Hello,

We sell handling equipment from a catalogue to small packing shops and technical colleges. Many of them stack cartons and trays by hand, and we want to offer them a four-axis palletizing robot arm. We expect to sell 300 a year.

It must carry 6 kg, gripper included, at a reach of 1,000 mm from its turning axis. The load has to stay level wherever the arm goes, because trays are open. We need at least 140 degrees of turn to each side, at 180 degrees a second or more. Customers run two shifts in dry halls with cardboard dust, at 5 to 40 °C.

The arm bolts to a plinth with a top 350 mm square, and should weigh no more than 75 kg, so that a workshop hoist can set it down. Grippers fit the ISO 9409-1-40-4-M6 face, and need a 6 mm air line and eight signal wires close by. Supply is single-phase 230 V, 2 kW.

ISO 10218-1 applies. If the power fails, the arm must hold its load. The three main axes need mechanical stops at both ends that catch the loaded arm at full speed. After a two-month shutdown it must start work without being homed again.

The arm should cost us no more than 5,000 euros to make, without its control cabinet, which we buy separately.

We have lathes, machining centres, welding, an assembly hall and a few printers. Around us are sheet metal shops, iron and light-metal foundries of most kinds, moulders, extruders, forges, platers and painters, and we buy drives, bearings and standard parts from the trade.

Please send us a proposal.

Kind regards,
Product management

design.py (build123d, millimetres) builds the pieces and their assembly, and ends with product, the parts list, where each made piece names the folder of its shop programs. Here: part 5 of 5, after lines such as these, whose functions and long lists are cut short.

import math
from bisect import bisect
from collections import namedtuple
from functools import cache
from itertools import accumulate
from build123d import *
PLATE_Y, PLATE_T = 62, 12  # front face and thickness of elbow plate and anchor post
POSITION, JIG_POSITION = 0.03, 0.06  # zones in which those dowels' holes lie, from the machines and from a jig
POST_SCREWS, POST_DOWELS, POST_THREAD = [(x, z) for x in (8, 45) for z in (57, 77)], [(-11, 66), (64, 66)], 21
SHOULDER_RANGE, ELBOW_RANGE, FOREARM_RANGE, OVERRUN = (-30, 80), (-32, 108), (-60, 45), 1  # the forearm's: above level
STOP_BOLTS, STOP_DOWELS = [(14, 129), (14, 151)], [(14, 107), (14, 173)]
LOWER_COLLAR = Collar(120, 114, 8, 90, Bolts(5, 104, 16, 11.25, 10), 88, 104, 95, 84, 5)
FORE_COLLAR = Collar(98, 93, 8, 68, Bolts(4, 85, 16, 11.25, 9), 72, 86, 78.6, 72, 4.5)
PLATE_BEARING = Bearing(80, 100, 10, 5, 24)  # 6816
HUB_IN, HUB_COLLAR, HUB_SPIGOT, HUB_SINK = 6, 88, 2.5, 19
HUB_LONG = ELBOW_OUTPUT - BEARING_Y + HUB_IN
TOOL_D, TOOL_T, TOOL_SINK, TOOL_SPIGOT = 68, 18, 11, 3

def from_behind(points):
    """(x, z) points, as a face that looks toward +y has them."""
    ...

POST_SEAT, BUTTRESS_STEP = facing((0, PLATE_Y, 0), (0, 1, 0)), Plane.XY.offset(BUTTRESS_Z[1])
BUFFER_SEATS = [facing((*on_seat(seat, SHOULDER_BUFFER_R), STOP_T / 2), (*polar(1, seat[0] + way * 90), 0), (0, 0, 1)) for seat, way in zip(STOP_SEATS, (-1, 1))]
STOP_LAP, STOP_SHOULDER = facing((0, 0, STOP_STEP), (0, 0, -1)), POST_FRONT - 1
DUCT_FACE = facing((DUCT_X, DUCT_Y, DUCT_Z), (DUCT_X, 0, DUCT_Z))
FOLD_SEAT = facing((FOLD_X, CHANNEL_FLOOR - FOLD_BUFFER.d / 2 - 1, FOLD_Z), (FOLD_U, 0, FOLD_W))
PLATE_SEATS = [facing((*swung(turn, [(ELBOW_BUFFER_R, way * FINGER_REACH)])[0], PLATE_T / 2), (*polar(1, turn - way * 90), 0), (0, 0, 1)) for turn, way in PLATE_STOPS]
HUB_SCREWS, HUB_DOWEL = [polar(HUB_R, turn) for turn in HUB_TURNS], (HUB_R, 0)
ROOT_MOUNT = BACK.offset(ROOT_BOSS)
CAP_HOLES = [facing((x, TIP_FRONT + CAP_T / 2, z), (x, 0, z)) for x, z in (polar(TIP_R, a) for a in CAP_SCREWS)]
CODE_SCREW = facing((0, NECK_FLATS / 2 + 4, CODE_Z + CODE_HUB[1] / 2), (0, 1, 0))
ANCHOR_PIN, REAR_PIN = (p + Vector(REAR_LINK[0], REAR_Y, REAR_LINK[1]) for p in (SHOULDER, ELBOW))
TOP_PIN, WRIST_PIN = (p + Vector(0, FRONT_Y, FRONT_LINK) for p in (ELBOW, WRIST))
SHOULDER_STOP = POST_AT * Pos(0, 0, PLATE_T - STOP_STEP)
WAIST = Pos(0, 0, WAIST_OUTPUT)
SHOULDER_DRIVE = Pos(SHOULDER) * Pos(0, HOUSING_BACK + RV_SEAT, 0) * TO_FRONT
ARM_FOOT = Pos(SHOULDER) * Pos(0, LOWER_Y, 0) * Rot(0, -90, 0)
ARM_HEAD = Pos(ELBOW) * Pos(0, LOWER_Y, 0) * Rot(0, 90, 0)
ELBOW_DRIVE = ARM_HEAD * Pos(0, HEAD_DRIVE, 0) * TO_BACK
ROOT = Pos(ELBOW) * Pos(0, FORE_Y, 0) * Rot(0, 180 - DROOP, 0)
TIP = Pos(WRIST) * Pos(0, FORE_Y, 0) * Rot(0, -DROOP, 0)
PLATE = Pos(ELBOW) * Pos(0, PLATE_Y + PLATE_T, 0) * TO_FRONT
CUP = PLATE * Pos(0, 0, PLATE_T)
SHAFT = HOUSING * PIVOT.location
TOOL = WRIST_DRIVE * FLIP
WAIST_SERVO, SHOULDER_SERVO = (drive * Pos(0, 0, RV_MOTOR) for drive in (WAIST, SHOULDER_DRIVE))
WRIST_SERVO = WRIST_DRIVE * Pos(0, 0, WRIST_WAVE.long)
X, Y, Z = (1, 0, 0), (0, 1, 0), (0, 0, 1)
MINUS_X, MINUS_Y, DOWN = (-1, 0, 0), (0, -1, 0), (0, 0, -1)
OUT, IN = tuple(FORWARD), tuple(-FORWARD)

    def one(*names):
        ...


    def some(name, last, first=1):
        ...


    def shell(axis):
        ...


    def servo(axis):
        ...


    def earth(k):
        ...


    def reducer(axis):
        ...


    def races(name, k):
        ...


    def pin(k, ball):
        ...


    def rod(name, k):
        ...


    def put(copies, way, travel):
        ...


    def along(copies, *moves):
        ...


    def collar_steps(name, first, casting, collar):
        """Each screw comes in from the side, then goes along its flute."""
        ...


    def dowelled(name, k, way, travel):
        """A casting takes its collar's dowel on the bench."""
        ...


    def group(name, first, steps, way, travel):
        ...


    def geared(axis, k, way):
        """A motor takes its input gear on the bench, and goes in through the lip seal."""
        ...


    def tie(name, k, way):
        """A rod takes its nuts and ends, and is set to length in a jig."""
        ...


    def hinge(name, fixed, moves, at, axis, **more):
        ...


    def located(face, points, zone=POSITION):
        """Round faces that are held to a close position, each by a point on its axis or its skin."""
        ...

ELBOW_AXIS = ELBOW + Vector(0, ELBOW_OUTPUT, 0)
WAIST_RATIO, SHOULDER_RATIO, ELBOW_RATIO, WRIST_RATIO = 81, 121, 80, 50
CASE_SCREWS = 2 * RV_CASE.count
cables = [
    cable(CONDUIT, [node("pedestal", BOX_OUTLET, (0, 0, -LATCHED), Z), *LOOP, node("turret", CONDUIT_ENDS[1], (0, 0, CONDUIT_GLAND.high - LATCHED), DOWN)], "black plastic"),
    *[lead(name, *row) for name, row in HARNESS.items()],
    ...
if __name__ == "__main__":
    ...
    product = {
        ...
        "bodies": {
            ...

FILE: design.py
            "turret": [*one("Turret", "Waist reducer case", "Shoulder reducer case", "Eye bolt", "Grease nipple", "Angled nipple", "Shoulder stop", "Anchor base", "Anchor post", "Anchor strut", "Hose carrier"), *shell("Waist"), *shell("Shoulder"),
                       *some("Reducer case screw", CASE_SCREWS), *some("Shoulder stop screw", 2), *one("Forward buffer", "Rear buffer", "Lead gland", "Lead clip", "Lead clip screw", "Conduit fitting"), *some("Turret motor screw", 8), *some("Case O-ring", 2), *some("Lip seal", 2), *some("Apron screw", 2),
                       *some("Strut screw", 2), *some("Anchor screw", 4), *some("Anchor dowel", 4), *some("Carrier screw", 2), "Gland nut-2", *pin(1, "Right rod end ball-1")],
            "lower arm": [*one("Arm foot", "Lower arm section", "Arm head", "Shoulder cover", "Elbow cover", "Shoulder reducer carrier", "Duct plug", "Elbow reducer case", "Elbow motor stator", "Elbow motor brake", "Elbow motor encoder"),
                          *one("Guide bearing outer ring", "Guide bearing balls", "Brake carrier", "Lead bush", "Winding liner", "Motor socket", "Fold buffer"), *some("Reducer output screw", 12, 7), "Output O-ring-2", *some("Output washer", 6), *some("Lower arm screw", 32), *some("Collar dowel", 2),
                          *some("Joint cover screw", 8), *some("Arm gland", 2), *some("Motor gland", 2), *some("Elbow case screw", 12), *some("Brake screw", 3), *some("Brake carrier screw", 4), *some("Motor socket screw", 2), *earth(2), *earth(3)],
            "elbow plate": [*one("Elbow plate", "Bearing cup"), *some("Cup screw", 12), *some("Plate bearing outer ring", 2), *some("Plate bearing balls", 2), *some("Elbow buffer", 2), *pin(2, "Left rod end ball-1"), *pin(3, "Left rod end ball-2")],
            "forearm": [*one("Elbow reducer flexspline", "Elbow hub", "Hub dowel", "Plate spring", "Cable guide", "Guide bearing inner ring", "Forearm root", "Forearm section", "Forearm tip", "Wrist bearing outer ring", "Bearing clamp", "Wrist cap"),
                        *some("Elbow hub screw", 12), *some("Root screw", 6), *earth(4), "Lead gland-2", *some("Plate bearing inner ring", 2), *some("Forearm screw", 32), *some("Collar dowel", 4, 3), *some("Clamp screw", 8), *some("Cap set screw", 2)],
            "wrist": [*one("Wrist housing", "Wrist shaft", "Wrist bearing inner ring", "Shaft clamp", "Cable bush", "Cable grip", "Wrist reducer case", "Motor O-ring"), *shell("Wrist"), *some("Wrist shaft screw", 8), *some("Shaft clamp screw", 8),
                      *some("Wrist reducer tie screw", 12), *some("Wrist case screw", 8), *some("Wrist motor screw", 4), "Air union-2", "Signal socket-2", *pin(4, "Right rod end ball-2")],
            "flange": [*one("Tool flange", "Tool O-ring", "Wrist reducer flexspline"), *some("Tool flange screw", 8)],
            "rear rod": rod("Rear", 1),
            "front rod": rod("Front", 2),
            "waist rotor": [*one("Waist motor rotor", "Waist reducer input gear"), "Input gear seal-1", "Input gear screw-1"],
            "shoulder rotor": [*one("Shoulder motor rotor", "Shoulder reducer input gear"), "Input gear seal-2", "Input gear screw-2"],
            "elbow rotor": [*one("Elbow reducer wave generator", "Elbow motor shaft", "Elbow motor rotor", "Elbow encoder ring", "Encoder set screw", "Elbow brake disc"), *some("Elbow motor screw", 6)],
            "flange rotor": one("Wrist motor rotor", "Wrist reducer wave generator", "Generator screw"),
        },
        # The screws of the arm, its drives and its bearings are set with medium threadlocker, which isn't listed as a join
        "joins": [
            ["Anchor post-1", "Anchor base-1", "weld"],
            ["Hub dowel-1", "Elbow hub-1", "press"],
            *[[dowel, seat, "press"] for dowel, seat in zip(some("Anchor dowel", 4), one("Turret", "Turret", "Shoulder stop", "Shoulder stop"))],
            *[[seal, "Turret-1", "press"] for seal in some("Lip seal", 2)],
            *[[f"Collar dowel-{k + 1}", casting, "press"] for k, casting in enumerate(one("Arm foot", "Arm head", "Forearm root", "Forearm tip"))],
            ["Stop sleeve-1", "Stop block-1", "press"],
            ["Cable bush-1", "Wrist shaft-1", "press"],
            ["Cable grip-1", "Wrist housing-1", "press"],
            ["Guide bearing outer ring-1", "Elbow cover-1", "press"],
            ["Elbow motor stator-1", "Arm head-1", "glue"],
            ["Lead bush-1", "Brake carrier-1", "press"],
            ["Winding liner-1", "Elbow motor stator-1", "glue"],
            ["Elbow motor rotor-1", "Elbow motor shaft-1", "glue"],
            *[[clinched, "Box chassis-1", "press"] for clinched in some("Standoff", 4) + some("Clinch nut", 10)],
            *[[f"Cell-{k}", f"Cell clip-{k}", "clamp"] for k in (1, 2)],
        ],

        # The controller limits shoulder and elbow together, so that the forearm stays within FOREARM_RANGE; the ranges are each joint's own
        # Buffers stand behind the limits: the sleeved pin at the waist, two on the shoulder's stop, two on the elbow plate for the forearm's slope, and one on the arm's head for the elbow's folding.
        "joints": [
            hinge("waist", "pedestal", "turret", WAIST.position, Z, range=[-160, 160]),
            hinge("shoulder", "turret", "lower arm", SHOULDER_DRIVE.position, MINUS_Y, range=list(SHOULDER_RANGE), after={"elbow": 43}),
            hinge("elbow", "lower arm", "forearm", ELBOW_AXIS, Y, range=list(ELBOW_RANGE)),
            hinge("flange", "wrist", "flange", TOOL.position, Z, range=[-360, 360]),
            hinge("plate pivot", "forearm", "elbow plate", CUP.position, Y),
            hinge("wrist pivot", "forearm", "wrist", SHAFT.position, Y),
            hinge("rear rod pivot", "turret", "rear rod", ANCHOR_PIN, Y),
            hinge("front rod pivot", "elbow plate", "front rod", TOP_PIN, Y),
            hinge("waist rotor", "turret", "waist rotor", WAIST_SERVO.position, Z),
            hinge("shoulder rotor", "turret", "shoulder rotor", SHOULDER_SERVO.position, MINUS_Y),
            hinge("elbow rotor", "lower arm", "elbow rotor", ELBOW_DRIVE.position, Y),
            hinge("flange rotor", "wrist", "flange rotor", WRIST_SERVO.position, Z),
        ],
        "stops": [
            *[{"joint": "waist", "at": way * 162, "between": one("Turret", "Stop sleeve")} for way in (1, -1)],
            {"joint": "elbow", "at": ELBOW_RANGE[0] - OVERRUN, "between": one("Forearm root", "Fold buffer")},
        ],
        "loops": [
            {"between": ["rear rod", "elbow plate"], "at": list(REAR_PIN), "axis": list(Y)},
            {"between": ["front rod", "wrist"], "at": list(WRIST_PIN), "axis": list(Y)},
        ],
        "couples": [
            {"follows": "waist rotor", "drive": "waist", "ratio": -WAIST_RATIO, "between": one("Waist reducer input gear", "Waist reducer carrier"), "unit": True},
            {"follows": "shoulder rotor", "drive": "shoulder", "ratio": SHOULDER_RATIO, "between": one("Shoulder reducer input gear", "Shoulder reducer carrier"), "unit": True},
            {"follows": "elbow rotor", "drive": "elbow", "ratio": -ELBOW_RATIO, "between": one("Elbow reducer wave generator", "Elbow reducer flexspline"), "unit": True},
            {"follows": "flange rotor", "drive": "flange", "ratio": -WRIST_RATIO, "between": one("Wrist reducer wave generator", "Wrist reducer flexspline"), "unit": True},
        ],
        "drives": [
            {"joint": "waist", "by": one("Waist motor stator", "Waist motor rotor"), "rated": 145, "peak": 412, "speed": 220, "brake": True},
            {"joint": "shoulder", "by": one("Shoulder motor stator", "Shoulder motor rotor"), "rated": 167, "peak": 412, "speed": 148, "brake": True},
            {"joint": "elbow", "by": one("Elbow motor stator", "Elbow motor rotor"), "rated": 63, "peak": 137, "speed": 220, "brake": True},
            {"joint": "flange", "by": one("Wrist motor stator", "Wrist motor rotor"), "rated": 11, "peak": 33, "speed": 360, "brake": True},
        ],
        "tools": [{"on": "Tool flange-1", "at": list((TOOL * Pos(0, 0, TOOL_T)).position), "payload_kg": 6}],
        # Supply: the cabinet takes 230 V, 11 A through its 16 A breaker, and fuses the 24 V.
        # Stop: its two-channel circuit has all four drives brake on a ramp, then takes their torque off and lets the four brakes close; without mains the brakes close at once.
        # Near connector, 17 poles: U, V, W and earth of each motor from its servo drive (230 V; waist and shoulder 4.2 A, 12.6 A peak; elbow 2.8 A, 8.4 A peak; wrist 1.1 A, 3.3 A peak),
        # the four 24 V brakes (0.5, 0.5, 0.35 and 0.25 A) from the drives' brake relays, and their common return. Each power cable is screened, with four cores of 0.75 mm2 and a brake pair.
        # Far connector: 5 V, 0.2 A and an RS-485 pair of each encoder from its drive's encoder input, in the encoder cables.
        # Battery board: 3.6 V, 0.2 mA from two cells through diodes and a fuse to each encoder, by the battery cable and the encoder cables.
        # Earth: one green wire bonds box and pedestal, a second runs to a stud on the arm's head, and a third from the head's other stud to the forearm. The elbow's earth core ends on its stator's pack; the others bond the links that their motors are screwed to.
        # Gripper: a 6 mm air hose and eight 24 V cores run from the box to the wrist's far side; a suction hose that is thicker is tied to the hose carrier.
        # The conduit is clamped to the pedestal's far cheek, and its free 600 mm wrap round the column either way, within 340 mm of the waist's axis.
        # The leads are gripped on both sides of each joint: by the conduit's fittings, the glands on post, shoulder cover, arm head and forearm root, and the insert in the wrist. The post keeps the turret motors' leads from the foot's ear.
        # Elbow and wrist pivot twist the leads by no more than 160 degrees a metre either way from the middle of their ranges.
        # The harness comes tested, with its contacts crimped on; it is drawn in as each link goes on, and the contacts are then latched in their plugs. The order lists no step for it
        "cables": cables,
        "order": [
            {"put": one("Pedestal")},
            put(one("Waist ring"), Z, 20),
            put(some("Waist ring screw", 12), Z, 25),
            put(["Drain ring-1"], DOWN, 15),
            put(["Drain plug-1"], DOWN, 15),
            *group("waist stop", one("Stop block"), [put(one("Stop sleeve"), Z, 55)], Y, 30),
            put(some("Stop block screw", 2), Y, 35),
            *group("turret", one("Turret"), [
                *group("waist reducer", reducer("Waist"), [put(["Case O-ring-1"], Z, 15), put(["Output O-ring-1"], DOWN, 10)], DOWN, 45),
                put(some("Reducer case screw", 16), DOWN, 35),
                put(some("Apron screw", 2), DOWN, 15),
                put(one("Eye bolt"), Z, 25),
                put(one("Grease nipple", "Angled nipple"), MINUS_Y, 12),
            ], Z, 60),
            put(some("Reducer output screw", 6), DOWN, 340),
            *group("box", one("Box chassis"), [
                put(some("Standoff", 4), DOWN, 12),
                along(some("Clinch nut", 10), (-12, 0, 0), (0, 0, 150)),
                put(one("Conduit elbow"), Y, 20),
                along(one("Gland nut"), (0, -16, 0), (0, 0, 150)),
                put(one("Air union", "Signal socket"), X, 22),
                along(one("Air union nut"), (-18, 0, 0), (0, 0, 60)),
                along(one("Signal socket nut"), (-30, 0, 0), (0, 0, 150)),
                put(one("Battery board"), Z, 150),
                put(some("Board screw", 4), Z, 150),
                *group("near cell", ["Cell clip-1"], [put(["Cell-1"], MINUS_Y, 35)], Z, 150),
                *group("far cell", ["Cell clip-2"], [put(["Cell-2"], Y, 35)], Z, 150),
                put([*some("Connector housing", 2), *some("Connector insert", 2)], X, 25),
                put(some("Connector screw", 8), X, 15),
            ], X, 140),
            along(one("Earth washer"), (0, 0, 160), (120, 0, 0)),
            along(one("Earth terminal"), (0, 0, 160), (120, 0, 0)),
            along([*some("Box floor screw", 4), "Earth screw-1"], (0, 0, 160), (120, 0, 0)),
            along(one("Box cover"), (0, 0, 60), (180, 0, 0)),
            put(some("Box cover screw", 2), X, 15),
            put(["Conduit clamp half-1"], Y, 20),
            put(["Conduit clamp half-2"], Y, 20),
            put(some("Conduit clamp screw", 2), Y, 55),
            *group("shoulder reducer", reducer("Shoulder"), [put(["Case O-ring-2"], MINUS_Y, 15), put(["Output O-ring-2"], Y, 10)], Y, 30),
            put(some("Reducer case screw", CASE_SCREWS, 17), Y, 35),
            *geared("Waist", 1, Z),
            *geared("Shoulder", 2, MINUS_Y),
            put(one("Lead clip"), Z, 20),
            put(one("Lead clip screw"), Z, 20),
            put(some("Anchor dowel", 2), Y, 20),
            *group("anchor", one("Anchor base"), [
                put(one("Anchor post"), Z, 10),
                put(one("Conduit fitting"), DOWN, 20),
                put(["Gland nut-2"], Z, 12),
                put(["Lead gland-1"], Y, 15),
                *group("shoulder stop", one("Shoulder stop"), [
                    put(some("Anchor dowel", 4, 3), Y, 20),
                    *[put(one(name), (SHOULDER_STOP * place.location).z_axis.direction, 12) for name, place in zip(("Forward buffer", "Rear buffer"), BUFFER_SEATS)],
                ], MINUS_Y, 20),
                put(some("Shoulder stop screw", 2), Y, 30),
            ], Y, 80),
            put(some("Anchor screw", 4), Y, 35),
            put(one("Anchor strut"), MINUS_Y, 20),
            put(some("Strut screw", 2), MINUS_Y, 15),
            put(one("Hose carrier"), Z, 15),
            put(some("Carrier screw", 2), Z, 15),
            *dowelled("Arm foot", 1, Y, 70),
            put(one("Duct plug"), (ARM_FOOT * DUCT_FACE.location).z_axis.direction, 10),
            put(some("Output washer", 6), Y, 55),
            put(some("Reducer output screw", 12, 7), Y, 80),
            *group("shoulder cover", one("Shoulder cover"), [put(["Arm gland-1"], Y, 12)], Y, 15),
            put(some("Joint cover screw", 4), Y, 18),
            put(one("Lower arm section"), Z, 20),
            *collar_steps("Lower arm screw", 1, ARM_FOOT, LOWER_COLLAR),
            *dowelled("Arm head", 2, Z, 20),
            *collar_steps("Lower arm screw", 17, ARM_HEAD, LOWER_COLLAR),
            put(["Arm gland-2"], Y, 15),
            *[put(copies, Y, 15) for copies in map(list, zip(earth(2), earth(3)))],
            put(one("Fold buffer"), (ARM_HEAD * FOLD_SEAT.location).z_axis.direction, 12),
            *group("elbow stator", one("Elbow motor stator"), [put(one("Winding liner"), Y, 10)], MINUS_Y, 85),
            *group("elbow drive", reducer("Elbow"), [
                *group("elbow motor shaft", one("Elbow motor shaft"), [put(one("Elbow motor rotor"), Y, 45)], Y, 10),
                put(some("Elbow motor screw", 6), Y, 50),
            ], MINUS_Y, 120),
            put(some("Elbow case screw", 12), MINUS_Y, 35),
            *group("brake carrier", one("Brake carrier"), [put(one("Lead bush"), MINUS_Y, 15)], Y, 45),
            put(some("Brake carrier screw", 4), Y, 20),
            put(one("Elbow motor brake", "Elbow brake disc"), Y, 30),
            put(one("Elbow encoder ring"), Y, 10),
            put(one("Encoder set screw"), (ELBOW_DRIVE * CODE_SCREW.location).z_axis.direction, 10),
            put(one("Elbow motor encoder"), Y, 15),
            put(some("Brake screw", 3), Y, 40),
            put(one("Motor socket"), Y, 20),
            put(some("Motor socket screw", 2), Y, 25),
            *group("elbow cover", one("Elbow cover"), [put(races("Guide", 1), MINUS_Y, 60), put(some("Motor gland", 2), Y, 18)], Y, 45),
            put(some("Joint cover screw", 8, 5), Y, 70),
            *group("elbow hub", one("Elbow hub"), [put(one("Hub dowel"), MINUS_Y, 15)], MINUS_Y, 30),
            put(some("Elbow hub screw", 12), MINUS_Y, 45),
            put(one("Cable guide"), MINUS_Y, 190),
            put(one("Plate spring"), MINUS_Y, 40),
            *group("elbow plate", one("Bearing cup"), [
                put(races("Plate", 2), Y, 25),
                put(races("Plate", 1), Y, 15),
                put(one("Elbow plate"), Y, 15),
                put(some("Cup screw", 12), MINUS_Y, 20),
                *[put([f"Elbow buffer-{k + 1}"], (PLATE * place.location).z_axis.direction, 10) for k, place in enumerate(PLATE_SEATS)],
            ], MINUS_Y, 55),
            *dowelled("Forearm root", 3, MINUS_Y, 60),
            put(some("Root screw", 6), MINUS_Y, 120),
            *[put([copy], OUT, 20) for copy in ["Lead gland-2", *earth(4)]],
            put(one("Forearm section"), OUT, 40),
            *collar_steps("Forearm screw", 1, ROOT, FORE_COLLAR),
            *group("forearm tip", one("Forearm tip"), [
                put(["Collar dowel-4"], IN, 15),
                put(one("Wrist bearing outer ring", "Wrist bearing inner ring"), MINUS_Y, 50),
                put(one("Bearing clamp"), MINUS_Y, 40),
                put(some("Clamp screw", 8), MINUS_Y, 50),
            ], OUT, 20),
            *collar_steps("Forearm screw", 17, TIP, FORE_COLLAR),
            *group("wrist", one("Wrist housing"), [
                put(one("Cable grip"), MINUS_Y, 15),
                put(one("Wrist shaft"), MINUS_Y, 12),
                put(some("Wrist shaft screw", 8), MINUS_Y, 35),
                put(["Air union-2", "Signal socket-2"], Y, 25),
                *group("wrist reducer", reducer("Wrist"), [put(some("Wrist reducer tie screw", 12), DOWN, 12), put(one("Motor O-ring"), Z, 10)], DOWN, 25),
                put(some("Wrist case screw", 8), DOWN, 22),
                put(servo("Wrist"), Z, 150),
                put(some("Wrist motor screw", 4), Z, 130),
                put(one("Generator screw"), DOWN, 48),
                *group("tool flange", one("Tool flange"), [put(one("Tool O-ring"), Z, 10)], DOWN, 10),
                put(some("Tool flange screw", 8), DOWN, 32),
            ], Y, 45),
            put(one("Shaft clamp"), MINUS_Y, 40),
            put(some("Shaft clamp screw", 8), MINUS_Y, 45),
            put(one("Cable bush"), MINUS_Y, 60),
            put(one("Wrist cap"), MINUS_Y, 12),
            *[put([f"Cap set screw-{k + 1}"], (TIP * hole.location).z_axis.direction, 8) for k, hole in enumerate(CAP_HOLES)],
            tie("Rear", 1, Z),
            along(["@rear rod"], (0, 0, 45), (120, 0, 0)),
            put(["Pin shim-1"], MINUS_X, 30),
            put(["Pin shim-2"], Z, 30),
            put(some("Rod pin", 2), MINUS_Y, 52),
            put(some("Pin washer", 2), Y, 18),
            put(some("Pin nut", 2), Y, 18),
            tie("Front", 2, IN),
            put(["@front rod"], Z, 50),
            put(some("Pin shim", 4, 3), Z, 35),
            put(["Rod pin-3"], Y, 52),
            put(["Rod pin-4"], MINUS_Y, 52),
            put(["Pin washer-3"], MINUS_Y, 18),
            put(["Pin nut-3"], MINUS_Y, 18),
            put(["Pin washer-4"], Y, 18),
            put(["Pin nut-4"], Y, 18),
        ],
        "show": [
            {"move": {"waist": 40, "shoulder": 55, "elbow": 35, "flange": 35}, "seconds": 1.4},
            {"move": {"shoulder": 10, "elbow": 40}, "seconds": 1},
            {"move": {"waist": -100, "flange": -220}, "seconds": 1.4},
            {"move": {"shoulder": 70, "elbow": 80}, "seconds": 1},
            {"move": {"waist": 0, "shoulder": 0, "elbow": 0, "flange": 0}, "seconds": 1.4},
        ],
        # Each piece's dowel holes are reamed in one set-up; the hub's and the root's are placed from the register beside them
        "tolerances": {
            "Turret": {"features": located(POST_SEAT, from_behind(POST_DOWELS))},
            "Anchor post": {"features": located(Plane.XY.offset(PLATE_T), POST_DOWELS + STOP_DOWELS, JIG_POSITION)},
            "Shoulder stop": {"features": located(STOP_LAP, from_behind(STOP_DOWELS))},
            "Elbow hub": {"features": located(Plane.XY.offset(HUB_LONG), [HUB_DOWEL, (0, PLATE_BEARING.bore / 2)])},
            "Forearm root": {"features": located(ROOT_MOUNT.offset(-HUB_IN), [HUB_DOWEL]) + located(ROOT_MOUNT, [(0, PLATE_BEARING.bore / 2)])},
        },
        "stands": False,
        "mounted": one("Pedestal"),
        "spec": {"grams": 58000, "volts": 230, "watts": 2000, "mates": [["Tool flange-1", "PCD 40"]]},
    }
